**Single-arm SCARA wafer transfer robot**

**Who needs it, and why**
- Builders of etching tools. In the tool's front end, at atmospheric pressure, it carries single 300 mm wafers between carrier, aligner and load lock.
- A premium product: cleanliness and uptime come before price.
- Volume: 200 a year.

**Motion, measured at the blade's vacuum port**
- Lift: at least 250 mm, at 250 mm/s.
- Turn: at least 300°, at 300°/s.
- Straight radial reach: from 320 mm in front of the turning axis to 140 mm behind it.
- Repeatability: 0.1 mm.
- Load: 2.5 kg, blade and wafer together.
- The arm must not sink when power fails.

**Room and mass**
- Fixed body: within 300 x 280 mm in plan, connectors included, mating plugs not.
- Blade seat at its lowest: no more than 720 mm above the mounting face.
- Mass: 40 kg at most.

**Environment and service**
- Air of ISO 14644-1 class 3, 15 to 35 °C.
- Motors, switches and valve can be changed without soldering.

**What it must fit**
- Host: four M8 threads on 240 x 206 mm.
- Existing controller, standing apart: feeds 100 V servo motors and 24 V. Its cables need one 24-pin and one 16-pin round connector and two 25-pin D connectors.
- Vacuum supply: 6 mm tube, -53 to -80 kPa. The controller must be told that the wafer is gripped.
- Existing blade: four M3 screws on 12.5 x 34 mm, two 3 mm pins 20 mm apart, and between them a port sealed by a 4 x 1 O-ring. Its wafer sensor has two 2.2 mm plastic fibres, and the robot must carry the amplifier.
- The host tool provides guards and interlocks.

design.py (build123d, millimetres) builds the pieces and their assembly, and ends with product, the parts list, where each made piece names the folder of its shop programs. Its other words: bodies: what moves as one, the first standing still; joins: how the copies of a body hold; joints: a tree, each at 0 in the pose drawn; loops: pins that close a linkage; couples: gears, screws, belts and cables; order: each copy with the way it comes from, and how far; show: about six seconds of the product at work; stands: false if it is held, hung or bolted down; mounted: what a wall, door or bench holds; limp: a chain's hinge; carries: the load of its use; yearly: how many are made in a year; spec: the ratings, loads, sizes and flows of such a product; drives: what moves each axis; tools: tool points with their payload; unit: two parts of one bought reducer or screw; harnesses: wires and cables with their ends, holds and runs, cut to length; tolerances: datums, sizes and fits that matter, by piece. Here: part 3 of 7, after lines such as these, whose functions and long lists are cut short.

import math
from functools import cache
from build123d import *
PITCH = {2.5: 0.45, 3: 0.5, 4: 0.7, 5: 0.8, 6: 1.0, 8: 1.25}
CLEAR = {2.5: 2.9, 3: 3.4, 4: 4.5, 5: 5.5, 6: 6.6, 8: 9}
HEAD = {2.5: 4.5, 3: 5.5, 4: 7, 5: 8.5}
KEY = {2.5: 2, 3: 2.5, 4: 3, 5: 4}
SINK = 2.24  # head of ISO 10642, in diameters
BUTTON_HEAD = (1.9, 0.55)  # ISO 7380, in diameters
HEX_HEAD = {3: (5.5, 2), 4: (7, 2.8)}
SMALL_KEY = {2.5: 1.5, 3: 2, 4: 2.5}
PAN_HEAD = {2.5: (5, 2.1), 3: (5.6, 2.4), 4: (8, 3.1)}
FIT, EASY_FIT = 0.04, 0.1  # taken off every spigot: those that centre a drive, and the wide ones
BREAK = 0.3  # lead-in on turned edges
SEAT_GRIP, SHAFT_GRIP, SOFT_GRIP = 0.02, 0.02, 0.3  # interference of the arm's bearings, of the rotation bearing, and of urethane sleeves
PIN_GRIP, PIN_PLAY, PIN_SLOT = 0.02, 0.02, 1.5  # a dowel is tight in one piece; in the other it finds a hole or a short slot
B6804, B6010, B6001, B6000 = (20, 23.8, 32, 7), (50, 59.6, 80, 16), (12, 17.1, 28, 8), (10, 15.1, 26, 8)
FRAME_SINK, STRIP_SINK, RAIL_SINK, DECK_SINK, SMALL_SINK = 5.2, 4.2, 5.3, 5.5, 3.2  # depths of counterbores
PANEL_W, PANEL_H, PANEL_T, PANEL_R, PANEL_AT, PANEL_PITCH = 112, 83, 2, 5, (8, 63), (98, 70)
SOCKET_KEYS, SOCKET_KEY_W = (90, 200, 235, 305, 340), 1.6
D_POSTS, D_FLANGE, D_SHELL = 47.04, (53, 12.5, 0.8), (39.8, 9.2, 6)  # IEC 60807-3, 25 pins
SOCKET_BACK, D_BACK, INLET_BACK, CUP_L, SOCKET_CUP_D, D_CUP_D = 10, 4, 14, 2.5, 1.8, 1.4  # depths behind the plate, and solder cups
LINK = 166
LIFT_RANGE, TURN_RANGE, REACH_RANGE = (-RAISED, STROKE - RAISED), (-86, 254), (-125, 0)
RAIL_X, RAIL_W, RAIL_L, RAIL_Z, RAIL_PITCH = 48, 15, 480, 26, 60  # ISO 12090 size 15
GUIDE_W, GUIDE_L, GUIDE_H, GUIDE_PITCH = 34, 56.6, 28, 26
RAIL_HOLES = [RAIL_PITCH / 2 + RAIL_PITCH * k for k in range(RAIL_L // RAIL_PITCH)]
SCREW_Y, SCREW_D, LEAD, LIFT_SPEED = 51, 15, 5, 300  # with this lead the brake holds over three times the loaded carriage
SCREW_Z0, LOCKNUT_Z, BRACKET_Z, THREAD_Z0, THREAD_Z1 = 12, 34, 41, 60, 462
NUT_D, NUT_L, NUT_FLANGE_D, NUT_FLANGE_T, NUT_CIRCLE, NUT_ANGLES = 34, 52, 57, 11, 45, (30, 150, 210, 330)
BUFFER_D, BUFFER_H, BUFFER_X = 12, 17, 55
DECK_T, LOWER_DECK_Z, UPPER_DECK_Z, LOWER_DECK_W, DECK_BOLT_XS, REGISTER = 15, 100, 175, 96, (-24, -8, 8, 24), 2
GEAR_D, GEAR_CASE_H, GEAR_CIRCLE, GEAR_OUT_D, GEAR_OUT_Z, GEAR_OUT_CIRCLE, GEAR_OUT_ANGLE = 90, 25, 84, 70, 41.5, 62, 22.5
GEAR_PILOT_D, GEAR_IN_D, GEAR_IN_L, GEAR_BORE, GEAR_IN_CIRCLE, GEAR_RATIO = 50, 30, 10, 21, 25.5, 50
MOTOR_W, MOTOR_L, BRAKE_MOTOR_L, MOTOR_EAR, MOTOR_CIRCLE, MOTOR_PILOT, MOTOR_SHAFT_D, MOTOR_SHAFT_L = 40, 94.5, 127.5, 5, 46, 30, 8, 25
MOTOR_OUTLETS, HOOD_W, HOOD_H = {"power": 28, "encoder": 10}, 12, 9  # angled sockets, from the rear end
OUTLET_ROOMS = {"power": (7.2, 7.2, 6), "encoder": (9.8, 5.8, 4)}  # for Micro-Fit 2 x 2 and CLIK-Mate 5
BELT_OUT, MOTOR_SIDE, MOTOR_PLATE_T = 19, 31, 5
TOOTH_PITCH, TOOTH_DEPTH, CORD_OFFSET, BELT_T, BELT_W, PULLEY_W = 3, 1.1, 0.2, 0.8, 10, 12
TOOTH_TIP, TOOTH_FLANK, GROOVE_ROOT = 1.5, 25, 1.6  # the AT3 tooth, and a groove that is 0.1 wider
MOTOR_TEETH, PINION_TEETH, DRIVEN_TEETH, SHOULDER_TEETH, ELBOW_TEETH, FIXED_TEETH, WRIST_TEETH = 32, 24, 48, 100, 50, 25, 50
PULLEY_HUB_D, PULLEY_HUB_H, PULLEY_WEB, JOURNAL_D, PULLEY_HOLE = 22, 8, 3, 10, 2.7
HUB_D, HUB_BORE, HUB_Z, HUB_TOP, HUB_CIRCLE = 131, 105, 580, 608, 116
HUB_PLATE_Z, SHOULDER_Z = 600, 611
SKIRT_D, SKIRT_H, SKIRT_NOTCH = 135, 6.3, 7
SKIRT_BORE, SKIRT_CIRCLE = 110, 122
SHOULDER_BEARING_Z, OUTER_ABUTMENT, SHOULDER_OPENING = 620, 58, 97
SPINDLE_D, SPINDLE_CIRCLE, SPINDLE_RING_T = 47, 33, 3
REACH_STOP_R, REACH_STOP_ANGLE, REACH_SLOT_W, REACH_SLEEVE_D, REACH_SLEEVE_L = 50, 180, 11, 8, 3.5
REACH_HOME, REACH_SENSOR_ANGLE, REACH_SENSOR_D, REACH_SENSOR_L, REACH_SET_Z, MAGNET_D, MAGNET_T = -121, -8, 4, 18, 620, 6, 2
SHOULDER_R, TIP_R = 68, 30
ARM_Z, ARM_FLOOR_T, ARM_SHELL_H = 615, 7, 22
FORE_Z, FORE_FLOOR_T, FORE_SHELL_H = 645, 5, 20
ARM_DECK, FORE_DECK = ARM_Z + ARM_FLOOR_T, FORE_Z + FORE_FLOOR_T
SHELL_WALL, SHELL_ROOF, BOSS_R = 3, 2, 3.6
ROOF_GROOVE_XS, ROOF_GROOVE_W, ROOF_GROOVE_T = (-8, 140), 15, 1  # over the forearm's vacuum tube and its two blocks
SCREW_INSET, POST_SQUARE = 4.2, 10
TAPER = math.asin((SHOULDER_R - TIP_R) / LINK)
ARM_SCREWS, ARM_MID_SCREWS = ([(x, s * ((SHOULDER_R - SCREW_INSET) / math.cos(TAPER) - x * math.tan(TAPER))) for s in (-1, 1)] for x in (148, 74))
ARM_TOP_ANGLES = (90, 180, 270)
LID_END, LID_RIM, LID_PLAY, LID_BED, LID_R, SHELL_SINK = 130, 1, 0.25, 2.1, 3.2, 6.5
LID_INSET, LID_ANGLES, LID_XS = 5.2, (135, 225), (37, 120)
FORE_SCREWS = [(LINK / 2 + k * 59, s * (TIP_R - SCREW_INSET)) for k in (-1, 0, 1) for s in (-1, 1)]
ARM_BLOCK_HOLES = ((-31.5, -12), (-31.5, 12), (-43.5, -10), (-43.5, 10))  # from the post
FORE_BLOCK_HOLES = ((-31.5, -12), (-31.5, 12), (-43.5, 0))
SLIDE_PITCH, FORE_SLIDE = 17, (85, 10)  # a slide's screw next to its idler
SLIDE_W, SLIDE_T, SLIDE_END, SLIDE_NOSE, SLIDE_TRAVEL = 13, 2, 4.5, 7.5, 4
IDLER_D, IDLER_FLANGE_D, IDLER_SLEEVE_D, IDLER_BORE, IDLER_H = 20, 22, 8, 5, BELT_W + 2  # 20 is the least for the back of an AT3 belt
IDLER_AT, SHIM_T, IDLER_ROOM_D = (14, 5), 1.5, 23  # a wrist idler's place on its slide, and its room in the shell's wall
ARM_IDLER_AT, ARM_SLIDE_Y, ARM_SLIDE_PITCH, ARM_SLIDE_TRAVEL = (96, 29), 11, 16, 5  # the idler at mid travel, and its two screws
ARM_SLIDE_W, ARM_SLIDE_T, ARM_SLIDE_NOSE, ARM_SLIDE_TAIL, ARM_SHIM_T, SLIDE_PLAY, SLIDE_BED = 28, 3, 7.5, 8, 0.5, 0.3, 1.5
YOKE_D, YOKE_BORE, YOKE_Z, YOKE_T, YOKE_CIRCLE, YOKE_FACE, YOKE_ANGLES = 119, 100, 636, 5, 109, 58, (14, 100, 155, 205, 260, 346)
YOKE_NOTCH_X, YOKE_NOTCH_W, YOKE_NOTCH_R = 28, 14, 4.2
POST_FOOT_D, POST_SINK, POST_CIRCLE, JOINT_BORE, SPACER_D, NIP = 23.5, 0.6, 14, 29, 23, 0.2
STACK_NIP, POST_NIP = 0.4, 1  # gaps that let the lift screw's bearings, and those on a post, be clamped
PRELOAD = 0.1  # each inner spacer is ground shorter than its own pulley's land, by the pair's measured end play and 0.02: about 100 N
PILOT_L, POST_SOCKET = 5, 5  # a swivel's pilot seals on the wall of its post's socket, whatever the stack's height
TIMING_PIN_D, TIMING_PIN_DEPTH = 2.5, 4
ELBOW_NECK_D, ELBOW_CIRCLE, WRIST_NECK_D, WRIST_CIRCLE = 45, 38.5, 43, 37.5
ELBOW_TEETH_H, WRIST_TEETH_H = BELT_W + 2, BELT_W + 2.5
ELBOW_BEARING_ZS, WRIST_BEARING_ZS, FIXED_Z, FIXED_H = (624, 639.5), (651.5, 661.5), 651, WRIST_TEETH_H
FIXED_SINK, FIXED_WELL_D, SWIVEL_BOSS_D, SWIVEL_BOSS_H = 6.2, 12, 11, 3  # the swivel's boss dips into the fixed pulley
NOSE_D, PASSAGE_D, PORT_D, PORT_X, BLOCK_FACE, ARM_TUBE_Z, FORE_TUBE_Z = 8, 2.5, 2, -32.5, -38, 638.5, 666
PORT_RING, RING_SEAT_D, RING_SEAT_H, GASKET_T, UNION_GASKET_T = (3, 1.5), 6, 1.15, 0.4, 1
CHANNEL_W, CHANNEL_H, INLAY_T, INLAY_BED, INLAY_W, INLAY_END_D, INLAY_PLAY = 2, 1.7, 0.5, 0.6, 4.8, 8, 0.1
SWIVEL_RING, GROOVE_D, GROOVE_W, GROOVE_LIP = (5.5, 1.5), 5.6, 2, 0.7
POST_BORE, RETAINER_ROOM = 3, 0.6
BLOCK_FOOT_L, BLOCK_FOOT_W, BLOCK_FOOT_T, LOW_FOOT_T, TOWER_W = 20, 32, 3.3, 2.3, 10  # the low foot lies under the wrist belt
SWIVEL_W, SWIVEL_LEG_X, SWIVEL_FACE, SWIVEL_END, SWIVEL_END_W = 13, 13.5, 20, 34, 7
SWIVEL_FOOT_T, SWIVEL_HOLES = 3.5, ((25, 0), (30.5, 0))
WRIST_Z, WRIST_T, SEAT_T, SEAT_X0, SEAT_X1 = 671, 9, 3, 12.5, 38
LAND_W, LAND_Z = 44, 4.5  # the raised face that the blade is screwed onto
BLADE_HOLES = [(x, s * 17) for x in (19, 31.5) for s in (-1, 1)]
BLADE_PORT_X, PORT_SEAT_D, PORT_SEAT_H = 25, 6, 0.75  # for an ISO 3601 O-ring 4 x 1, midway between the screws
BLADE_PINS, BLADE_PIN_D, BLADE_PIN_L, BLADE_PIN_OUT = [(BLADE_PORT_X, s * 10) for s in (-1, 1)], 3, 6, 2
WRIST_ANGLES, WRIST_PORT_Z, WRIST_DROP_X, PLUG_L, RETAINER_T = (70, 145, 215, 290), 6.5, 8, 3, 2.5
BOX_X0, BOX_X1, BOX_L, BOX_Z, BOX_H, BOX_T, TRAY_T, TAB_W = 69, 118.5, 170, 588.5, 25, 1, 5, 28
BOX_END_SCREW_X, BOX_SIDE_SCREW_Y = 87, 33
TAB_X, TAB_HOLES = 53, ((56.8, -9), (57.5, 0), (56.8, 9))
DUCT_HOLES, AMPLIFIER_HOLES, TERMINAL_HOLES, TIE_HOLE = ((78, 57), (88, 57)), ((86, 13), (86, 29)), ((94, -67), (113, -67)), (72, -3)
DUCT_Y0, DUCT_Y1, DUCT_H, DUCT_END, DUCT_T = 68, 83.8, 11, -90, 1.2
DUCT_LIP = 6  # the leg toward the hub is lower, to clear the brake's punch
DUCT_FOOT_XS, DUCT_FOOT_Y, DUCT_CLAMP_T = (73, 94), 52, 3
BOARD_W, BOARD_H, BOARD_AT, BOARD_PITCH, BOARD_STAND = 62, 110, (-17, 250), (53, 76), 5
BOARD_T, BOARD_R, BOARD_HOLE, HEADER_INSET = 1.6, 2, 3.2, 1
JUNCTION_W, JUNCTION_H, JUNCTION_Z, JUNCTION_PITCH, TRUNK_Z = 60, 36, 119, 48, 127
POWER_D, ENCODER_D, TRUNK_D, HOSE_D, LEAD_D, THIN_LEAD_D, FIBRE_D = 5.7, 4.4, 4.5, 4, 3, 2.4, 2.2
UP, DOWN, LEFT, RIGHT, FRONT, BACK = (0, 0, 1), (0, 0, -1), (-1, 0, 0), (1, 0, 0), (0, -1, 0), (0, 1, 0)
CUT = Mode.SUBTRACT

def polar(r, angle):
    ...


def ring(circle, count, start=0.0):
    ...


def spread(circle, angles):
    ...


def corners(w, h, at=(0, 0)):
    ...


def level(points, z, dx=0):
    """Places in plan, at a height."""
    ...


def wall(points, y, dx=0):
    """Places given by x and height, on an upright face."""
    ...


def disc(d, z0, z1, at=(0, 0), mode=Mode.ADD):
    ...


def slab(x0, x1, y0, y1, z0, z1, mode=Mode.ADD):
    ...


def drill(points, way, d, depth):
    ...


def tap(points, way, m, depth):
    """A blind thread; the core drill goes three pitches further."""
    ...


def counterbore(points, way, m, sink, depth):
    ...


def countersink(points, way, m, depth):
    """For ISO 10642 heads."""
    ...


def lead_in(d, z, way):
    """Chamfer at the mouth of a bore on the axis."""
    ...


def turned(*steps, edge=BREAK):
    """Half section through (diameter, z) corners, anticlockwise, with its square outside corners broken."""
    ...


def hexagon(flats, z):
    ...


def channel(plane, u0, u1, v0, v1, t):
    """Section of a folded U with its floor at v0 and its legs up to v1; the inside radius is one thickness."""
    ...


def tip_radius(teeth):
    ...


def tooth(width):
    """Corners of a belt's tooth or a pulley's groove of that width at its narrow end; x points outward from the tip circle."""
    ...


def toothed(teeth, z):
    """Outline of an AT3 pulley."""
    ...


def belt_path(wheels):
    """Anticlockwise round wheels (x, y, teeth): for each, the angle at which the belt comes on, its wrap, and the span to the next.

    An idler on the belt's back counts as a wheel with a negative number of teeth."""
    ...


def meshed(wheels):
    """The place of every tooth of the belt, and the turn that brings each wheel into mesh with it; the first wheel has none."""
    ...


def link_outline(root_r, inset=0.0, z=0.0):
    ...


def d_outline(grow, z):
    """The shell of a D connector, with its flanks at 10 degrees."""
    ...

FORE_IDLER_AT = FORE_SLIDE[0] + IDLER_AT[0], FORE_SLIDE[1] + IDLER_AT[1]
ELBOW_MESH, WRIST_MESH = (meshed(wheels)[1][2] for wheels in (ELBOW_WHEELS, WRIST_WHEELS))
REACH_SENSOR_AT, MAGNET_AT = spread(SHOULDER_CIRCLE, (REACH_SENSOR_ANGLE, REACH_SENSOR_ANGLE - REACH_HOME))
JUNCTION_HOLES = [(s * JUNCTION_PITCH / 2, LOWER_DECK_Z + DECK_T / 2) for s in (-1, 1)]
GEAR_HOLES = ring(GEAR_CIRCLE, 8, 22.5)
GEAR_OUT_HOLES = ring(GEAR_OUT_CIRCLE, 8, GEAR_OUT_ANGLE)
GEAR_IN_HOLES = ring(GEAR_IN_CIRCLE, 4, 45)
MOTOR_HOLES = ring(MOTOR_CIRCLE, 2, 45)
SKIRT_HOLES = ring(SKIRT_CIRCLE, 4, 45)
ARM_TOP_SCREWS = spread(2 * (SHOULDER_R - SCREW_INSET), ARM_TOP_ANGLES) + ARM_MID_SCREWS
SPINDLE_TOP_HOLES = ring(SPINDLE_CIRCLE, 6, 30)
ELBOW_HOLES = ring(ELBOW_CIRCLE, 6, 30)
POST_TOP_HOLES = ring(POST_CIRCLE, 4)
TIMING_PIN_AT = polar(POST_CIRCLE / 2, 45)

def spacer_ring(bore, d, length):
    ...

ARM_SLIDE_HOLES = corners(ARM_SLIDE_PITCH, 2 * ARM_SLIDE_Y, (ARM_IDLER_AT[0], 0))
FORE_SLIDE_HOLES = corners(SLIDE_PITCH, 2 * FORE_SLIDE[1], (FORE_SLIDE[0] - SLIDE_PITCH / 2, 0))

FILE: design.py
@cache
def make_skirt_ring():
    """Turns with the upper arm round the hub plate's boss."""
    step = SHOULDER_Z - HUB_TOP
    with BuildPart() as skirt:
        revolve(turned((SKIRT_BORE, 0), (SKIRT_D, 0), (SKIRT_D, SKIRT_H), (SHOULDER_OPENING, SKIRT_H), (SHOULDER_OPENING, step), (SKIRT_BORE, step)))
        with BuildSketch():
            for angle in ARM_TOP_ANGLES:
                with Locations(polar(SHOULDER_R, angle)):
                    SlotCenterToCenter(2 * SCREW_INSET, SKIRT_NOTCH, rotation=angle)
            # The ends of this slot meet the hub's stop pin just past the reach's range
            with BuildLine(mode=Mode.PRIVATE):
                swing = CenterArc((0, 0), REACH_STOP_R, REACH_STOP_ANGLE - REACH_RANGE[1], REACH_RANGE[1] - REACH_RANGE[0])
            SlotArc(swing, REACH_SLOT_W)
        extrude(amount=SKIRT_H, dir=UP, mode=CUT)
        drill(level(SKIRT_HOLES, 0), UP, 3, SKIRT_H)
    return skirt.part


def inlay_outline(grow=0.0):
    """A strip from the post to the vacuum block, with a round end under each O-ring."""
    with BuildSketch() as sketch:
        with Locations((PORT_X / 2, 0)):
            Rectangle(-PORT_X, INLAY_W + 2 * grow)
        with Locations((0, 0), (PORT_X, 0)):
            Circle(INLAY_END_D / 2 + grow)
    return sketch.sketch


@cache
def make_channel_inlay():
    """Bonded into a link's floor, it roofs the vacuum channel under the pulley; the vacuum draws it onto its seat"""
    with BuildPart() as inlay:
        extrude(inlay_outline(), INLAY_T)
        drill([(0, 0, 0), (PORT_X, 0, 0)], UP, PASSAGE_D, INLAY_T)
    return inlay.part


def link_floor(root_r, thickness, shell_screws, block_holes):
    with BuildPart() as floor:
        extrude(link_outline(root_r), thickness, UP)
        countersink(level(shell_screws + corners(POST_SQUARE, POST_SQUARE, (LINK, 0)), 0), UP, 3, thickness)
        drill(level(block_holes, 0, LINK), UP, 3, thickness)
        # The post's seat, and the vacuum channel under the pulley with the bed of its inlay
        disc(POST_FOOT_D, thickness - POST_SINK, thickness, (LINK, 0), CUT)
        extrude(Pos(LINK, 0, thickness) * inlay_outline(INLAY_PLAY), POST_SINK + INLAY_BED, DOWN, mode=CUT)
        with BuildSketch(Plane.XY.offset(thickness - POST_SINK - INLAY_BED)):
            with Locations((LINK + PORT_X / 2, 0)):
                SlotCenterToCenter(-PORT_X, CHANNEL_W)
        extrude(amount=-CHANNEL_H, mode=CUT)
    return floor.part


@cache
def make_upper_arm_floor():
    with BuildPart() as floor:
        add(link_floor(SHOULDER_R, ARM_FLOOR_T, ARM_SCREWS, ARM_BLOCK_HOLES))
        with BuildSketch(Plane.XY.offset(ARM_FLOOR_T)):  # bed that guides both idler slides under the belt
            with Locations((ARM_IDLER_AT[0], 0)):
                RectangleRounded(ARM_SLIDE_W + 2 * SLIDE_PLAY, 2 * (ARM_IDLER_AT[1] + ARM_SLIDE_NOSE + SLIDE_PLAY) + ARM_SLIDE_TRAVEL, 3.2)
        extrude(amount=-SLIDE_BED, mode=CUT)
        drill(level(ARM_SLIDE_HOLES, 0), UP, 4, ARM_FLOOR_T)
        # Shoulder
        disc(SHOULDER_OPENING, 0, ARM_FLOOR_T, mode=CUT)
        drill(level(spread(YOKE_CIRCLE, YOKE_ANGLES), 0), UP, 4, ARM_FLOOR_T)
        drill(level(ARM_TOP_SCREWS, 0), UP, 3, ARM_FLOOR_T)
        countersink(level(SKIRT_HOLES, ARM_FLOOR_T), DOWN, 3, ARM_FLOOR_T)
    return floor.part


@cache
def make_forearm_floor():
    with BuildPart() as floor:
        add(link_floor(TIP_R, FORE_FLOOR_T, FORE_SCREWS, FORE_BLOCK_HOLES))
        with BuildSketch(Plane.XY.offset(FORE_FLOOR_T)) as bed:  # guides both idler slides under the belt, clear of the shell's screws
            (x, y), out = IDLER_AT, FORE_SLIDE[1] + SLIDE_TRAVEL / 2 + SLIDE_PLAY
            with Locations((FORE_SLIDE[0] + x + SLIDE_NOSE + SLIDE_PLAY, 0)):
                Rectangle(SLIDE_END + SLIDE_PITCH + x + SLIDE_NOSE + 2 * SLIDE_PLAY, 2 * out + SLIDE_W, align=(Align.MAX, Align.CENTER))
                Rectangle(2 * (SLIDE_NOSE + SLIDE_PLAY), 2 * (out + y + SLIDE_NOSE), align=(Align.MAX, Align.CENTER))
            fillet(bed.vertices(), 2.7)
        extrude(amount=-SLIDE_BED, mode=CUT)
        drill(level(FORE_SLIDE_HOLES, 0), UP, 3, FORE_FLOOR_T)
        # Elbow
        disc(JOINT_BORE, 0, FORE_FLOOR_T, mode=CUT)
        disc(ELBOW_NECK_D, 0, ELBOW_BEARING_ZS[1] + B6804[3] - FORE_Z, mode=CUT)
        countersink(level(ELBOW_HOLES, FORE_FLOOR_T), DOWN, 3, FORE_FLOOR_T)
        drill(level(SWIVEL_HOLES, 0), UP, 2.5, FORE_FLOOR_T)
    return floor.part


def link_shell(root_r, height, screws, more_bosses=()):
    with BuildPart() as shell:
        extrude(link_outline(root_r), height, UP)
        chamfer(shell.edges().group_by(Axis.Z)[-1] + shell.edges().group_by(Axis.Z)[0], BREAK)
        with BuildSketch() as pocket:
            add(link_outline(root_r, SHELL_WALL))
            with Locations(*screws, *more_bosses):
                Circle(BOSS_R, mode=CUT)
            bosses = [Vector(p) for p in (*screws, *more_bosses)]
            on_wall = link_outline(root_r, SHELL_WALL).wire()
            fillet([v for v in pocket.vertices() if on_wall.distance_to(v) < 0.01 and any(abs((Vector(v) - p).length - BOSS_R) < 0.01 for p in bosses)], 3.2)
        extrude(amount=height - SHELL_ROOF, dir=UP, mode=CUT)
        tap(level(screws, 0), UP, 3, 8)
    return shell.part


def lid_screws(inset):
    return spread(2 * (SHOULDER_R - inset), LID_ANGLES) + [(x, s * ((SHOULDER_R - inset) / math.cos(TAPER) - x * math.tan(TAPER))) for x in LID_XS for s in (-1, 1)]


def lid_outline(play):
    with BuildSketch() as sketch:
        add(link_outline(SHOULDER_R, LID_RIM + play))
        with Locations((LID_END - play, 0)):
            Rectangle(LINK, LINK, align=(Align.MIN, Align.CENTER), mode=CUT)
        fillet(sketch.vertices().group_by(Axis.X)[-1], LID_R)
    return sketch.sketch


@cache
def make_upper_arm_lid():
    """Opens the way to the elbow belt's idlers, and to the six screws that hold the whole arm on its spindle"""
    with BuildPart() as lid:
        extrude(lid_outline(LID_PLAY), SHELL_ROOF, UP)
        countersink(level(lid_screws(LID_INSET), SHELL_ROOF), DOWN, 2.5, SHELL_ROOF)
    return lid.part


@cache
def make_upper_arm_shell():
    with BuildPart() as shell:
        add(link_shell(SHOULDER_R, ARM_SHELL_H, ARM_SCREWS, ARM_TOP_SCREWS + lid_screws(SCREW_INSET)))
        disc(ELBOW_NECK_D + 1.5, 0, ARM_SHELL_H, (LINK, 0), CUT)
        # The lid's bed and threads, and the screws under it
        extrude(Pos(0, 0, ARM_SHELL_H) * lid_outline(0), LID_BED, DOWN, mode=CUT)
        tap(level(lid_screws(LID_INSET), ARM_SHELL_H - LID_BED), DOWN, 2.5, 5)
        counterbore(level(ARM_TOP_SCREWS, ARM_SHELL_H), DOWN, 3, SHELL_SINK, ARM_SHELL_H)
    return shell.part


@cache
def make_forearm_shell():
    with BuildPart() as shell:
        add(link_shell(TIP_R, FORE_SHELL_H, FORE_SCREWS))
        disc(WRIST_NECK_D + 1.5, 0, FORE_SHELL_H, (LINK, 0), CUT)
        # Room for the idlers when they are let right out, and for the vacuum tube over the belt
        drill([(FORE_IDLER_AT[0], s * (FORE_IDLER_AT[1] + SLIDE_TRAVEL / 2), 0) for s in (-1, 1)], UP, IDLER_ROOM_D, FORE_SHELL_H - SHELL_ROOF)
        with BuildSketch(Plane.XY.offset(FORE_SHELL_H - SHELL_ROOF)):
            with Locations((ROOF_GROOVE_XS[0], 0)):
                RectangleRounded(ROOF_GROOVE_XS[1] - ROOF_GROOVE_XS[0], ROOF_GROOVE_W, 3.2, align=(Align.MIN, Align.CENTER))
        extrude(amount=ROOF_GROOVE_T, mode=CUT)
    return shell.part


@cache
def make_yoke():
    """Bridges the shoulder pulley from the spindle to the upper arm's floor; the belt leaves between its legs"""
    legs, top, port = YOKE_Z - ARM_DECK, YOKE_Z - ARM_DECK + YOKE_T, ARM_TUBE_Z - ARM_DECK
    with BuildPart() as yoke:
        revolve(turned((0, legs), (SPINDLE_D, legs), (SPINDLE_D, legs - REGISTER), (SPINDLE_D + 6, legs - REGISTER), (SPINDLE_D + 6, legs),
                       (YOKE_BORE, legs), (YOKE_BORE, 0), (YOKE_D, 0), (YOKE_D, top), (0, top), edge=0))
        for s in (-1, 1):
            slab(0, YOKE_D, s * 22, s * YOKE_D, 0, legs - REGISTER, CUT)
            slab(0, YOKE_D, s * 30, s * YOKE_D, 0, legs, CUT)
        slab(YOKE_FACE, YOKE_D, -YOKE_D, YOKE_D, 0, top, CUT)
        counterbore(level(spread(YOKE_CIRCLE, YOKE_ANGLES), top), DOWN, 4, 5.5, top)
        countersink(level(SPINDLE_TOP_HOLES, top), DOWN, 4, YOKE_T)
        with BuildSketch():  # the vacuum tube's barb stands in this notch
            with Locations((YOKE_NOTCH_X, 0)):
                RectangleRounded(YOKE_FACE, YOKE_NOTCH_W, YOKE_NOTCH_R, align=(Align.MIN, Align.CENTER))
        extrude(amount=top, mode=CUT)
        disc(RING_SEAT_D, legs, port + 0.8, mode=CUT)
        drill([(YOKE_NOTCH_X, 0, port)], LEFT, PASSAGE_D, YOKE_NOTCH_X)
        drill([(YOKE_NOTCH_X, 0, port)], LEFT, 3, 4)
        disc(MAGNET_D + EASY_FIT, legs, legs + MAGNET_T, MAGNET_AT, CUT)
    return yoke.part


def joint_post(foot, length):
    """Hollow post on a link's floor, tapped at both ends"""
    with BuildPart() as post:
        revolve(turned((0, 0), (POST_FOOT_D - FIT, 0), (POST_FOOT_D - FIT, foot), (B6804[0], foot), (B6804[0], length), (0, length), edge=0.2))
        disc(POST_BORE, 0, length, mode=CUT)
        disc(RING_SEAT_D, 0, RING_SEAT_H, mode=CUT)
        disc(NOSE_D, length - POST_SOCKET, length, mode=CUT)
        lead_in(NOSE_D, length, DOWN)
        tap(level(corners(POST_SQUARE, POST_SQUARE), 0), UP, 3, 6.2)
        tap(level(POST_TOP_HOLES, length), DOWN, 2.5, 6)
    return post.part


ELBOW_STACK_Z, RETAINER_Z = (zs[1] + B6804[3] - PRELOAD for zs in (ELBOW_BEARING_ZS, WRIST_BEARING_ZS))
ELBOW_SPACER_L, WRIST_SPACER_L = (zs[1] - zs[0] - B6804[3] - PRELOAD for zs in (ELBOW_BEARING_ZS, WRIST_BEARING_ZS))
PULLEY_SPACER_T = FIXED_Z - ELBOW_STACK_Z
TIMING_PIN_Z = ELBOW_STACK_Z - POST_NIP - TIMING_PIN_DEPTH


@cache
def make_elbow_post():
    length = ELBOW_STACK_Z - POST_NIP - ARM_DECK + POST_SINK
    with BuildPart() as post:
        add(joint_post(ELBOW_BEARING_ZS[0] - ARM_DECK + POST_SINK, length))
        drill([(*TIMING_PIN_AT, length)], DOWN, TIMING_PIN_D - PIN_GRIP, TIMING_PIN_DEPTH)
    return post.part


@cache
def make_wrist_post():
    return joint_post(WRIST_BEARING_ZS[0] - FORE_DECK + POST_SINK, RETAINER_Z - POST_NIP - FORE_DECK + POST_SINK)


@cache
def make_elbow_spacer():
    return spacer_ring(B6804[0] + 0.1, SPACER_D, ELBOW_SPACER_L)


@cache
def make_pulley_spacer():
    """Clamps the elbow's inner rings and seats the fixed pulley; its stem centres that pulley and ends in the swivel's nose"""
    stem = PULLEY_SPACER_T + FIXED_H - SWIVEL_BOSS_H
    with BuildPart() as spacer:
        revolve(turned((0, 0), (SPACER_D, 0), (SPACER_D, PULLEY_SPACER_T), (0, PULLEY_SPACER_T), edge=0.2))
        revolve(swivel_nose(stem, FIXED_NOSE, PILOT_L))
        disc(POST_BORE, -PILOT_L, stem + FIXED_NOSE, mode=CUT)
        drill(level([*POST_TOP_HOLES, TIMING_PIN_AT], 0), UP, PULLEY_HOLE, PULLEY_SPACER_T)
    return spacer.part


@cache
def make_wrist_spacer():
    return spacer_ring(B6804[0] + 0.1, SPACER_D, WRIST_SPACER_L)


def joint_pulley(teeth, mesh, neck, bearing_zs, teeth_h, top, holes, m):
    """Runs on a post's two bearings and carries the next link"""
    height = top - bearing_zs[0]
    with BuildPart() as pulley:
        extrude(toothed(teeth, 0), teeth_h)
        revolve(turned((0, 0), (neck - FIT, 0), (neck - FIT, height), (0, height)))
        disc(JOINT_BORE, 0, height, mode=CUT)
        disc(B6804[2] - SEAT_GRIP, 0, B6804[3], mode=CUT)
        disc(B6804[2] - SEAT_GRIP, bearing_zs[1] - bearing_zs[0], height, mode=CUT)
        lead_in(B6804[2] - SEAT_GRIP, 0, UP)
        lead_in(B6804[2] - SEAT_GRIP, height, DOWN)
        with Locations(Rot(0, 0, -mesh)):  # the threads are timed to the teeth, so that the arm stretches straight
            tap(level(holes, height), DOWN, m, 7.6)
    return pulley.part


@cache
def make_elbow_pulley():
    return joint_pulley(ELBOW_TEETH, ELBOW_MESH, ELBOW_NECK_D, ELBOW_BEARING_ZS, ELBOW_TEETH_H, ELBOW_BEARING_ZS[1] + B6804[3], ELBOW_HOLES, 3)


@cache
def make_wrist_pulley():
    return joint_pulley(WRIST_TEETH, WRIST_MESH, WRIST_NECK_D, WRIST_BEARING_ZS, WRIST_TEETH_H, WRIST_Z, spread(WRIST_CIRCLE, WRIST_ANGLES), 2.5)


def swivel_nose(z, length, pilot_l):
    """Spigot that passes the vacuum across a turning joint, and the pilot under it; each has an O-ring's groove near its end."""
    d, pilot = NOSE_D - 2 * EASY_FIT, NOSE_D - FIT

    def groove(land, low):
        return (land, low), (GROOVE_D, low), (GROOVE_D, low + GROOVE_W), (land, low + GROOVE_W)

    return turned((0, -pilot_l), (pilot, -pilot_l), *groove(pilot, GROOVE_LIP - pilot_l), (pilot, z - 1),
                  (d, z - 1), *groove(d, z + length - GROOVE_LIP - GROOVE_W), (d, z + length), (0, z + length), edge=0)


FIXED_NOSE, RETAINER_NOSE = 3.5, 4.5


@cache
def make_fixed_pulley():
    """Stands in the forearm, screwed and pinned to the elbow post, and so turns with the upper arm"""
    with BuildPart() as pulley:
        extrude(toothed(FIXED_TEETH, 0), FIXED_H)
        disc(NOSE_D, 0, FIXED_H, mode=CUT)
        lead_in(NOSE_D, 0, UP)
        disc(FIXED_WELL_D, FIXED_H - FIXED_SINK, FIXED_H, mode=CUT)
        counterbore(level(POST_TOP_HOLES, FIXED_H), DOWN, 2.5, FIXED_SINK, FIXED_H)
        drill([(*TIMING_PIN_AT, 0)], UP, TIMING_PIN_D + PIN_PLAY, TIMING_PIN_DEPTH)
    return pulley.part


@cache
def make_wrist_retainer():
    """Clamps the wrist bearings on their post"""
    with BuildPart() as retainer:
        revolve(turned((0, 0), (SPACER_D, 0), (SPACER_D, RETAINER_T), (0, RETAINER_T), edge=0.2))
        revolve(swivel_nose(RETAINER_T, RETAINER_NOSE, PILOT_L))
        disc(POST_BORE, -PILOT_L, RETAINER_T + RETAINER_NOSE, mode=CUT)
        countersink(level(POST_TOP_HOLES, RETAINER_T), DOWN, 2.5, RETAINER_T)
    return retainer.part


@cache
def make_elbow_idler_slide():
    """Sets an idler against the elbow belt's back; its stud stands at the origin, and the belt's push passes midway between the two slots"""
    half, nose, slots = ARM_SLIDE_W / 2, ARM_SLIDE_NOSE, ARM_SLIDE_Y - ARM_IDLER_AT[1]
    side = [(half, slots - ARM_SLIDE_TAIL), (half, 0), (half - nose, nose)]
    with BuildPart() as slide:
        with BuildSketch() as outline:
            Polygon(*side, *[(-x, y) for x, y in reversed(side)], align=None)
            fillet(outline.vertices(), 3)
            with Locations((-ARM_SLIDE_PITCH / 2, slots), (ARM_SLIDE_PITCH / 2, slots)):
                SlotCenterToCenter(ARM_SLIDE_TRAVEL, CLEAR[4], rotation=90, mode=CUT)
        extrude(amount=ARM_SLIDE_T)
        disc(IDLER_BORE, 0, ARM_SLIDE_T, mode=CUT)
    return slide.part


@cache
def make_idler_slide():
    """Slotted plate that sets an idler against the wrist belt's back"""
    (x, y), half, tail, nose = IDLER_AT, SLIDE_W / 2, -SLIDE_PITCH - SLIDE_END, SLIDE_NOSE
    with BuildPart() as slide:
        with BuildSketch() as outline:
            Polygon((tail, -half), (x + nose, -half), (x + nose, y + nose), (x - nose, y + nose), (x - nose, half), (tail, half), align=None)
            fillet(outline.vertices(), 2.7)
            with Locations((0, 0), (-SLIDE_PITCH, 0)):
                SlotCenterToCenter(SLIDE_TRAVEL, CLEAR[3], rotation=90, mode=CUT)
        extrude(amount=SLIDE_T)
        drill([(x, y, 0)], UP, IDLER_BORE, SLIDE_T)
    return slide.part


def vacuum_block(holes, foot, port):
    """Leads the tube's vacuum down into the floor; x counts from the post"""
    with BuildPart() as block:
        with BuildSketch():
            with Locations((PORT_X + TOWER_W / 2, 0)):
                RectangleRounded(BLOCK_FOOT_L, BLOCK_FOOT_W, 3, align=(Align.MAX, Align.CENTER))
        extrude(amount=foot)
        slab(BLOCK_FACE, PORT_X + TOWER_W / 2, -TOWER_W / 2, TOWER_W / 2, foot, port + 2.5)
        countersink(level(holes, foot), DOWN, 3, foot)
        disc(RING_SEAT_D, 0, RING_SEAT_H - POST_SINK, (PORT_X, 0), CUT)
        disc(POST_BORE, 0, port + 0.5, (PORT_X, 0), CUT)
        tap([(BLOCK_FACE, 0, port)], RIGHT, 3, 3.6)
    return block.part


@cache
def make_elbow_vacuum_block():
    return vacuum_block(ARM_BLOCK_HOLES, BLOCK_FOOT_T, ARM_TUBE_Z - ARM_DECK)


@cache
def make_wrist_vacuum_block():
    return vacuum_block(FORE_BLOCK_HOLES, LOW_FOOT_T, FORE_TUBE_Z - FORE_DECK)


SWIVEL_H, SWIVEL_UNDER = FORE_TUBE_Z - FORE_DECK + 2.5, FIXED_Z + FIXED_H + 0.5 - FORE_DECK


@cache
def make_swivel_block():
    """Reaches from the forearm's floor over the fixed pulley onto the nose; leg and foot taper between the belt's two runs"""
    port, half, mouth = FORE_TUBE_Z - FORE_DECK, SWIVEL_W / 2, SWIVEL_UNDER - SWIVEL_BOSS_H
    with BuildPart() as block:
        with BuildSketch() as outline:
            Polygon((-half, -half), (SWIVEL_END, -SWIVEL_END_W / 2), (SWIVEL_END, SWIVEL_END_W / 2), (-half, half), align=None)
            fillet(outline.vertices(), 3)
        extrude(amount=SWIVEL_H)
        slab(-half, SWIVEL_LEG_X, -half, half, 0, SWIVEL_UNDER, CUT)
        slab(SWIVEL_FACE, SWIVEL_END, -half, half, SWIVEL_FOOT_T, SWIVEL_H, CUT)
        disc(SWIVEL_BOSS_D, mouth, SWIVEL_UNDER)
        disc(NOSE_D, mouth, port + 0.5, mode=CUT)
        lead_in(NOSE_D, mouth, UP)
        drill([(SWIVEL_FACE, 0, port)], LEFT, PORT_D, SWIVEL_FACE)
        tap([(SWIVEL_FACE, 0, port)], LEFT, 3, 4)
        drill(level(SWIVEL_HOLES, 0), UP, CLEAR[2.5], SWIVEL_FOOT_T)
    return block.part


WRIST_BED_Z = RETAINER_ROOM + INLAY_BED


def wrist_channel(width):
    with BuildSketch() as sketch:
        with Locations(((WRIST_DROP_X + BLADE_PORT_X) / 2, 0)):
            SlotCenterToCenter(BLADE_PORT_X - WRIST_DROP_X, width)
    return sketch.sketch


@cache
def make_wrist_inlay():
    """Bonded under the wrist plate, it closes the channel to the blade's port; the vacuum draws it onto its seat"""
    with BuildPart() as inlay:
        extrude(wrist_channel(INLAY_W), INLAY_T)
    return inlay.part


@cache
def make_wrist_plate():
    """The user's blade lies on the tongue's land, on two pins, and its four screws squeeze its O-ring round the port.

    That ring, and the wafer sensor's head, outrigger and fibre loop, come with the blade and are left off with it"""
    with BuildPart() as plate:
        with BuildSketch():
            Circle(TIP_R)
            Rectangle(SEAT_X1, 2 * TIP_R, align=(Align.MIN, Align.CENTER))
        extrude(amount=WRIST_T)
        slab(SEAT_X0, SEAT_X1, -TIP_R, TIP_R, LAND_Z, WRIST_T, CUT)
        with BuildSketch(Plane.XY.offset(SEAT_T)):
            with Locations(*[(SEAT_X0, s * (LAND_W + TIP_R) / 2) for s in (-1, 1)]):
                RectangleRounded(SEAT_X1, TIP_R, 3.2, align=(Align.MIN, Align.CENTER))
        extrude(amount=LAND_Z - SEAT_T, mode=CUT)
        drill(level(BLADE_HOLES, 0), UP, 3, LAND_Z)
        # Pins, spigot, swivel bore and screws
        drill(level(BLADE_PINS, 0), UP, BLADE_PIN_D - PIN_GRIP, LAND_Z)
        disc(B6804[2] - FIT, WRIST_BEARING_ZS[1] + B6804[3] + NIP - WRIST_Z, 0)
        disc(SPACER_D + 4, RETAINER_Z - WRIST_Z, RETAINER_ROOM, mode=CUT)
        disc(NOSE_D, 0, WRIST_PORT_Z + 1, mode=CUT)
        lead_in(NOSE_D, RETAINER_ROOM, UP)
        countersink(level(spread(WRIST_CIRCLE, WRIST_ANGLES), WRIST_T), DOWN, 2.5, WRIST_T)
        # The vacuum goes out along a plugged drilling, down into a channel over the inlay, and up to the port
        drill([(SEAT_X0, 0, WRIST_PORT_Z)], LEFT, PASSAGE_D, SEAT_X0)
        drill([(SEAT_X0, 0, WRIST_PORT_Z)], LEFT, 3, PLUG_L + 2 * PITCH[3])
        for width, z in ((INLAY_W + 2 * INLAY_PLAY, WRIST_BED_Z), (CHANNEL_W, WRIST_BED_Z + CHANNEL_H)):
            extrude(Pos(0, 0, z) * wrist_channel(width), WRIST_T, DOWN, mode=CUT)
        disc(PORT_D, 0, WRIST_PORT_Z, (WRIST_DROP_X, 0), CUT)
        disc(PORT_D, 0, LAND_Z, (BLADE_PORT_X, 0), CUT)
        disc(PORT_SEAT_D, LAND_Z - PORT_SEAT_H, LAND_Z, (BLADE_PORT_X, 0), CUT)
    return plate.part


# ---------------------------------------------------------------- sensor box

BOX_SCREWS = [((BOX_END_SCREW_X, s * BOX_L / 2, TRAY_T / 2), (0, -s, 0)) for s in (-1, 1)] + [((BOX_X1, s * BOX_SIDE_SCREW_Y, TRAY_T / 2), LEFT) for s in (-1, 1)]


@cache
def make_sensor_tray():
    with BuildPart() as tray:
        slab(BOX_X0 + BOX_T + 0.2, BOX_X1 - BOX_T, BOX_T - BOX_L / 2, BOX_L / 2 - BOX_T, 0, TRAY_T)
        slab(TAB_X, BOX_X1 - BOX_T, -TAB_W / 2, TAB_W / 2, 0, TRAY_T)
        fillet([e for e in tray.edges().filter_by(Axis.Z) if abs(e.center().Y) < TAB_W], 1.5)
        drill(level([*TAB_HOLES, *DUCT_HOLES, *AMPLIFIER_HOLES, *TERMINAL_HOLES, TIE_HOLE], 0), UP, 3, TRAY_T)
        for at, way in BOX_SCREWS:
            tap([at], way, 2.5, 7)
    return tray.part

@cache
def make_sensor_cover():
    """Folded lid with four flanges and open corners."""
    relief = 2 * BOX_T + 0.2
    with BuildPart() as cover:
        extrude(channel(Plane.XZ, BOX_X0, BOX_X1, BOX_H, -1, BOX_T), BOX_L / 2 - relief, both=True)
        extrude(channel(Plane.YZ.offset(BOX_X0 + relief), -BOX_L / 2, BOX_L / 2, BOX_H, -1, BOX_T), BOX_X1 - BOX_X0 - 2 * relief, RIGHT)
        for x in (BOX_X0, BOX_X1 - BOX_T):
            slab(x, x + BOX_T, -BOX_L / 2, BOX_L / 2, 0, BOX_H - relief)
        slab(0, BOX_X1, -BOX_L, BOX_L, -1, 0, CUT)
        slab(BOX_X0, BOX_X0 + BOX_T, DUCT_Y0 - 0.5, BOX_L, 0, TRAY_T + DUCT_H + 0.5, CUT)
        slab(BOX_X0, BOX_X0 + BOX_T, -TAB_W / 2 - 2, TAB_W / 2 + 2, 0, TRAY_T + 0.5, CUT)
        slab(BOX_X0, BOX_X0 + BOX_T, -9.5, 6.5, 0, BOX_H - 5.5, CUT)  # sensor cable and the reach switch's lead
        for at, way in BOX_SCREWS:
            drill([at], way, CLEAR[2.5], BOX_T)
    return cover.part


@cache
def make_cable_duct():
    """Channel that leads the wafer sensor's fibres rearward past the hub."""
    inner_end, mouth = DUCT_FOOT_XS[1], BOX_X0 + 2
    with BuildPart() as duct:
        extrude(channel(Plane.YZ.offset(DUCT_END), DUCT_Y0, DUCT_Y1, 0, DUCT_H, DUCT_T), inner_end - DUCT_END, RIGHT)
        fillet(duct.edges().filter_by(Axis.Y).group_by(Axis.X)[0].group_by(Axis.Z)[-1], 8)
        slab(DUCT_END, inner_end, DUCT_Y0, DUCT_Y0 + DUCT_T, DUCT_LIP, DUCT_H, CUT)
        # Foot inside the box
        slab(mouth, inner_end, DUCT_Y0, DUCT_Y0 + 3, 0, DUCT_H, CUT)
        slab(*DUCT_FOOT_XS, DUCT_FOOT_Y, DUCT_Y0 + 3, 0, DUCT_T)
        drill(level(DUCT_HOLES, 0), UP, CLEAR[3], DUCT_T)
    return duct.part


@cache
def make_duct_clamp():
    """Holds the duct's thin foot and floor flat on the tray"""
    with BuildPart() as clamp:
        slab(*DUCT_FOOT_XS, DUCT_FOOT_Y, DUCT_Y1 - 3 * DUCT_T, 0, DUCT_CLAMP_T)
        fillet(clamp.edges().filter_by(Axis.Z), 2)
        drill(level(DUCT_HOLES, 0), UP, CLEAR[3], DUCT_CLAMP_T)
    return clamp.part


@cache
def make_interface_board():
    """Joins switches, brake, valve and fan to the connectors"""
    with BuildPart() as board:
        with BuildSketch():
            RectangleRounded(BOARD_W, BOARD_H, BOARD_R)
        extrude(amount=BOARD_T)
        drill(level(corners(*BOARD_PITCH), 0), UP, BOARD_HOLE, BOARD_T)
    return board.part


@cache
def make_junction_board():
    """Rides on the carriage, where the rotation's switches and the hub's sensors plug into one cable"""
    with BuildPart() as board:
        with BuildSketch():
            RectangleRounded(JUNCTION_W, JUNCTION_H, BOARD_R)
        extrude(amount=BOARD_T)
        drill([(x, z - JUNCTION_Z, 0) for x, z in JUNCTION_HOLES], UP, BOARD_HOLE, BOARD_T)
    return board.part


# ---------------------------------------------------------------- standard parts

def shank(m, length):
    return (0, -length), (0.76 * m, -length), (m, 0.12 * m - length)


@cache
def make_cap_screw(m, length):
    with BuildPart() as screw:
        revolve(turned(*shank(m, length), (m, 0), (HEAD[m], 0), (HEAD[m], 0.9 * m), (HEAD[m] - 0.2 * m, m), (0, m), edge=0))
        extrude(hexagon(KEY[m], 0.45 * m), m, mode=CUT)
    return screw.part


@cache
def make_countersunk_screw(m, length):
    with BuildPart() as screw:
        revolve(turned(*shank(m, length), (m, (1 - SINK) * m / 2), (SINK * m, 0), (0, 0), edge=0))
        extrude(hexagon(SMALL_KEY[m], -0.44 * m), m, mode=CUT)
    return screw.part


@cache
def make_pan_screw(m, length):
    d, h = PAN_HEAD[m]
    with BuildPart() as screw:
        revolve(turned(*shank(m, length), (m, 0), (d, 0), (d, h), (0, h), edge=0))
        fillet(screw.edges().group_by(Axis.Z)[-1], 0.6 * h)
        slab(-0.5 * m, 0.5 * m, -0.1 * m, 0.1 * m, 0.45 * h, h, CUT)
        slab(-0.1 * m, 0.1 * m, -0.5 * m, 0.5 * m, 0.45 * h, h, CUT)
    return screw.part


@cache
def make_button_screw(m, length):
    d, h = (share * m for share in BUTTON_HEAD)
    with BuildPart() as screw:
        with BuildSketch(Plane.XZ):
            with BuildLine():
                Polyline((0.45 * m, h), (0, h), (0, 0), (d / 2, 0), (d / 2, h / 5))
                RadiusArc((0.45 * m, h), (d / 2, h / 5), m)
            make_face()
        revolve()
        revolve(turned(*shank(m, length), (m, 0), (0, 0), edge=0))
        extrude(hexagon(SMALL_KEY[m], 0.2 * m), m, mode=CUT)
    return screw.part


@cache
def make_hex_screw(m, length):
    flats, h = HEX_HEAD[m]
    with BuildPart() as screw:
        add(make_nut(m - 1, flats, h))
        revolve(turned(*shank(m, length), (m, h), (0, h), edge=0))
    return screw.part


@cache
def make_set_screw(m, length):
    with BuildPart() as screw:
        revolve(turned(*shank(m, length), (m, 0), (0, 0), edge=0))
        extrude(hexagon(m / 2, -min(0.39 * length, m)), m, mode=CUT)
    return screw.part


@cache
def make_nut(m, flats, height):
    across = flats / math.cos(math.pi / 6)
    bevel = (across - flats) * 0.35
    with BuildPart() as nut:
        extrude(hexagon(flats, 0), height)
        revolve(turned((m, 0), (flats - 0.2, 0), (across + 0.1, bevel), (across + 0.1, height - bevel), (flats - 0.2, height), (m, height), edge=0), mode=Mode.INTERSECT)
    return nut.part


@cache
def make_sleeve(bore, d, length):
    with BuildPart() as sleeve:
        disc(d, 0, length)
        disc(bore, 0, length, mode=CUT)
    return sleeve.part


def make_inner_ring(size):
    return make_sleeve(size[0], size[1], size[3])


def make_outer_ring(size):
    return make_sleeve(size[1] + 0.4, size[2], size[3])


@cache
def make_dowel(d, length):
    with BuildPart() as dowel:
        revolve(turned((0, 0), (d, 0), (d, length), (0, length), edge=d / 10))
    return dowel.part


@cache
def make_stud(m, length):
    with BuildPart() as stud:
        disc(m, 0, length)
        chamfer(stud.edges().group_by(Axis.Z)[-1], 0.12 * m)
    return stud.part


@cache
def make_o_ring(bore, cord):
    with BuildPart() as seal:
        Torus((bore + cord) / 2, cord / 2)
    return seal.part


# ---------------------------------------------------------------- bought units

def socket_pins(size):
    return [p for k, count in enumerate(size[2]) for p in ring((size[0] - 10) * (k + 0.5 * (size[2][0] > 1)) / (2 + 0.5 * (size[2][0] > 1)), count)]


@cache
def make_round_connector(size):
    """Flanged receptacle behind the plate; z = 0 is the plate's face."""
    d, square, _ = size
    with BuildPart() as shell:
        with BuildSketch(Plane.XY.offset(-PANEL_T)):
            RectangleRounded(square + 6, square + 6, 3)
        extrude(amount=-2.5)
        revolve(turned((0, -SOCKET_BACK), (d - 4, -SOCKET_BACK), (d - 4, -3), (d, -3), (d, 6), (d - 4, 6), (d - 4, 12), (d - 6, 12), (d - 6, 4), (d - 4, 4), (d - 4, 2), (0, 2)))
        with Locations(*[Rot(0, 0, angle) for angle in SOCKET_KEYS]):
            slab(d / 2 - 2.5, d / 2 - 0.8, -SOCKET_KEY_W / 2, SOCKET_KEY_W / 2, 6, 11.5)
        for at in socket_pins(size):
            disc(1, 2, 10.5, at)
            disc(SOCKET_CUP_D, -SOCKET_BACK - CUP_L, -SOCKET_BACK, at)
        drill(level(corners(square, square), -PANEL_T), DOWN, 2.5, 2.5)
    return shell.part


@cache
def make_round_insert(size):
    with BuildPart() as insert:
        disc(size[0] - 6, 2, 7)
        disc(size[0] - 4, 2, 4)  # retaining shoulder
        drill(level(socket_pins(size), 2), UP, 1, 5)
    return insert.part


D_PINS = [(2.77 * (k - (count - 1) / 2), y) for count, y in ((13, 1.42), (12, -1.42)) for k in range(count)]


@cache
def make_d_connector():
    """Its flange, with two rivet nuts, lies behind the plate."""
    with BuildPart() as shell:
        with BuildSketch():
            RectangleRounded(*D_FLANGE[:2], 1)
        extrude(amount=-D_FLANGE[2])
        for at in ring(D_POSTS, 2):
            disc(5, -3, 0, at)
        extrude(d_outline(0, -D_BACK), D_BACK + D_SHELL[2], UP)
        extrude(d_outline(-0.45, 0), D_SHELL[2], UP, mode=CUT)
        for at in D_PINS:
            disc(1, 0, D_SHELL[2] - 0.8, at)
            disc(D_CUP_D, -D_BACK - CUP_L, -D_BACK, at)
        drill(level(ring(D_POSTS, 2), 0), DOWN, 3, 3)
    return shell.part


@cache
def make_d_insert():
    with BuildPart() as insert:
        extrude(d_outline(-0.45, 0), 1.5, UP)
        drill(level(D_PINS, 0), UP, 1, 3)
    return insert.part


@cache
def make_jack_post():
    with BuildPart() as post:
        extrude(hexagon(4.75, 0), 5)
        disc(3, -5, 0)
        disc(2.6, 1, 5, mode=CUT)
    return post.part


@cache
def make_inlet_fitting():
    """Push-in bulkhead union for 6 mm tube, M14 x 1."""
    with BuildPart() as fitting:
        add(make_nut(6, 17, 4))
        revolve(turned((0, -INLET_BACK), (14, -INLET_BACK), (14, 10), (12, 10), (12, 14), (0, 14)))
        disc(HOSE_D, -INLET_BACK, 14, mode=CUT)
        disc(8, 8, 14, mode=CUT)
        disc(10, 8, 9.5, mode=CUT)
        disc(6, 0, 14, mode=CUT)
    return fitting.part


@cache
def make_release_ring():
    with BuildPart() as release:
        revolve(turned((6, 8), (10, 8), (10, 9.5), (8, 9.5), (8, 15), (13, 15), (13, 19), (6, 19)))
    return release.part


def rail_section(gap):
    side = [(7.5 + gap, -1 * bool(gap)), (7.5 + gap, 7 + gap), (5.5 + gap, 9), (7.5 + gap, 11 - gap), (7.5 + gap, RAIL_W + gap)]
    return Face(Wire.make_polygon([(x, -y) for x, y in side] + [(-x, -y) for x, y in reversed(side)]))


@cache
def make_rail():
    with BuildPart() as rail:
        extrude(rail_section(0), RAIL_L, UP)
        counterbore([(0, -RAIL_W, z) for z in RAIL_HOLES], BACK, 4, RAIL_SINK, RAIL_W)
    return rail.part


def grease_nipple(place):
    with BuildPart() as nipple:
        extrude(hexagon(5, -0.5), 2.5)
        revolve(turned((0, 0), (2.6, 0), (2.6, 3), (3.8, 3.8), (3.8, 4.5), (2.4, 5.5), (0, 5.5), edge=0))
    return place * nipple.part


@cache
def make_guide_block():
    with BuildPart() as block:
        slab(-GUIDE_W / 2, GUIDE_W / 2, -GUIDE_H, -4.7, -19.4, 19.4)
        slab(0.5 - GUIDE_W / 2, GUIDE_W / 2 - 0.5, 4.5 - GUIDE_H, -4.7, -GUIDE_L / 2, GUIDE_L / 2)  # end caps with wipers
        extrude(rail_section(0.05), GUIDE_L, both=True, mode=CUT)
        drill(wall(corners(GUIDE_PITCH, GUIDE_PITCH), -GUIDE_H), BACK, 4, 5)
        add(grease_nipple(Pos(0, 8.5 - GUIDE_H, GUIDE_L / 2)))
    return block.part


@cache
def make_ball_screw():
    """Its groove and balls aren't drawn"""
    with BuildPart() as screw:
        revolve(turned((0, SCREW_Z0), (JOURNAL_D - FIT, SCREW_Z0), (JOURNAL_D - FIT, LOCKNUT_Z - 2), (12, LOCKNUT_Z - 2), (12, THREAD_Z0), (SCREW_D, THREAD_Z0), (SCREW_D, THREAD_Z1),
                       (B6000[0] + SHAFT_GRIP / 2, THREAD_Z1), (B6000[0] + SHAFT_GRIP / 2, THREAD_Z1 + 11), (0, THREAD_Z1 + 11)))
        slab(-5, 5, -6, -4.5, SCREW_Z0, LOCKNUT_Z - 2, CUT)
    return screw.part


@cache
def make_ball_nut():
    with BuildPart() as nut:
        with BuildSketch():
            Circle(NUT_FLANGE_D / 2)
            Rectangle(NUT_FLANGE_D + 1, NUT_D + 0.2, mode=Mode.INTERSECT)
        extrude(amount=-NUT_FLANGE_T)
        disc(NUT_D, 0, NUT_L - NUT_FLANGE_T)
        disc(SCREW_D + 0.1, -NUT_L, NUT_L, mode=CUT)
        drill(level(spread(NUT_CIRCLE, NUT_ANGLES), 0), DOWN, CLEAR[5], NUT_FLANGE_T)
        add(grease_nipple(Pos(NUT_CIRCLE / 2, 0, -NUT_FLANGE_T) * Rot(180, 0, 0)))
    return nut.part


@cache
def make_buffer():
    with BuildPart() as buffer:
        revolve(turned((0, -5), (4, -5), (4, 0), (BUFFER_D, 0), (BUFFER_D, BUFFER_H), (0, BUFFER_H)))
    return buffer.part


def outlet(length, kind):
    """The mouth of a motor's socket. Those of the brake motor stand side by side and look toward the shaft; the others look sideways."""
    y, z = -(MOTOR_W + HOOD_H) / 2, MOTOR_OUTLETS[kind] - length
    if length == BRAKE_MOTOR_L:
        return Plane((HOOD_W / 2 if kind == "power" else -HOOD_W / 2, y, z + HOOD_W / 2), x_dir=RIGHT, z_dir=UP).location
    return Plane((-HOOD_W / 2, y, z), x_dir=UP, z_dir=LEFT).location


@cache
def make_motor_case(length):
    with BuildPart() as case:
        with BuildSketch():
            RectangleRounded(MOTOR_W, MOTOR_W, 2)
        extrude(amount=-length)
        with BuildSketch(Plane.XY.offset(-MOTOR_EAR)):
            with Locations(*corners(MOTOR_W, MOTOR_W)):
                RectangleRounded(15.5, 15.5, 3.8)
        extrude(amount=-length, mode=CUT)
        disc(MOTOR_PILOT, 0, 2.5)
        disc(MOTOR_SHAFT_D + 0.1, -30, 2.5, mode=CUT)
        drill(level(MOTOR_HOLES, 0), DOWN, 4.3, MOTOR_EAR)
        for kind, (w, h, depth) in OUTLET_ROOMS.items():
            with Locations(outlet(length, kind)):
                Box(HOOD_W, HOOD_H, HOOD_W, align=(Align.CENTER, Align.CENTER, Align.MAX))
                Box(w, h, 2 * depth, mode=CUT)
    return case.part


@cache
def make_motor_shaft():
    with BuildPart() as shaft:
        revolve(turned((0, -29.9), (MOTOR_SHAFT_D, -29.9), (MOTOR_SHAFT_D, MOTOR_SHAFT_L), (0, MOTOR_SHAFT_L)))
        slab(3.5, 5, -4, 4, 4, MOTOR_SHAFT_L, CUT)
    return shaft.part


PULLEY_SET_Z = BELT_OUT - PULLEY_W / 2 - 4.5


@cache
def make_motor_pulley(teeth):
    z0, z1 = BELT_OUT - PULLEY_W / 2, BELT_OUT + PULLEY_W / 2
    with BuildPart() as pulley:
        extrude(toothed(teeth, z0), PULLEY_W)
        for z in (z0 - 1, z1):
            disc(round(2 * tip_radius(teeth)) + 4, z, z + 1)
        disc(18, z0 - 8, z0)
        disc(MOTOR_SHAFT_D + FIT, 0, z1 + 1, mode=CUT)
        drill([(0, 0, PULLEY_SET_Z)], RIGHT, 4, 9)
    return pulley.part


@cache
def make_gear_case():
    with BuildPart() as case:
        revolve(turned((GEAR_IN_D + 0.1, 0), (GEAR_D, 0), (GEAR_D, GEAR_CASE_H), (GEAR_OUT_D + 0.1, GEAR_CASE_H), (GEAR_OUT_D + 0.1, 10), (GEAR_IN_D + 0.1, 10)))
        drill(level(GEAR_HOLES, 0), UP, 3.5, GEAR_CASE_H)
    return case.part


@cache
def make_gear_output():
    with BuildPart() as output:
        revolve(turned((GEAR_IN_D + 0.1, 10.1), (GEAR_OUT_D, 10.1), (GEAR_OUT_D, GEAR_OUT_Z), (GEAR_PILOT_D, GEAR_OUT_Z), (GEAR_PILOT_D, GEAR_OUT_Z - 3), (GEAR_IN_D + 0.1, GEAR_OUT_Z - 3)))
        drill(level(GEAR_OUT_HOLES, GEAR_OUT_Z), DOWN, 3, 7)
    return output.part


@cache
def make_gear_input():
    with BuildPart() as shaft:
        revolve(turned((GEAR_BORE, -GEAR_IN_L), (GEAR_IN_D, -GEAR_IN_L), (GEAR_IN_D, GEAR_OUT_Z - 3.5), (GEAR_BORE, GEAR_OUT_Z - 3.5)))
        drill(level(GEAR_IN_HOLES, -GEAR_IN_L), UP, 2.5, 6)
    return shaft.part


@cache
def make_belt(width, wheels):
    """AT3 belt round its wheels, with its teeth in their grooves."""
    path = belt_path(wheels)

    def on_wheel(k, share, out):
        (x, y, teeth), (come, wrap, _) = wheels[k], path[k]
        return Vector(x, y) + Vector(polar(tip_radius(teeth) + out, come + share * wrap))

    with BuildPart() as belt:
        with BuildSketch(Plane.XY.offset(-width / 2)):
            for out, mode in ((BELT_T, Mode.ADD), (0, CUT)):
                with BuildLine():
                    for k in range(len(wheels)):
                        Line(on_wheel(k - 1, 1, out), on_wheel(k, 0, out))
                        ThreePointArc(*[on_wheel(k, share, out) for share in (0, 0.5, 1)])
                make_face(mode=mode)
            with Locations(*meshed(wheels)[0]):
                Polygon(*tooth(TOOTH_TIP), align=None)
        extrude(amount=width, dir=UP)
    return belt.part


@cache
def make_idler_sleeve():
    return make_sleeve(IDLER_BORE + 0.1, IDLER_SLEEVE_D, IDLER_H)
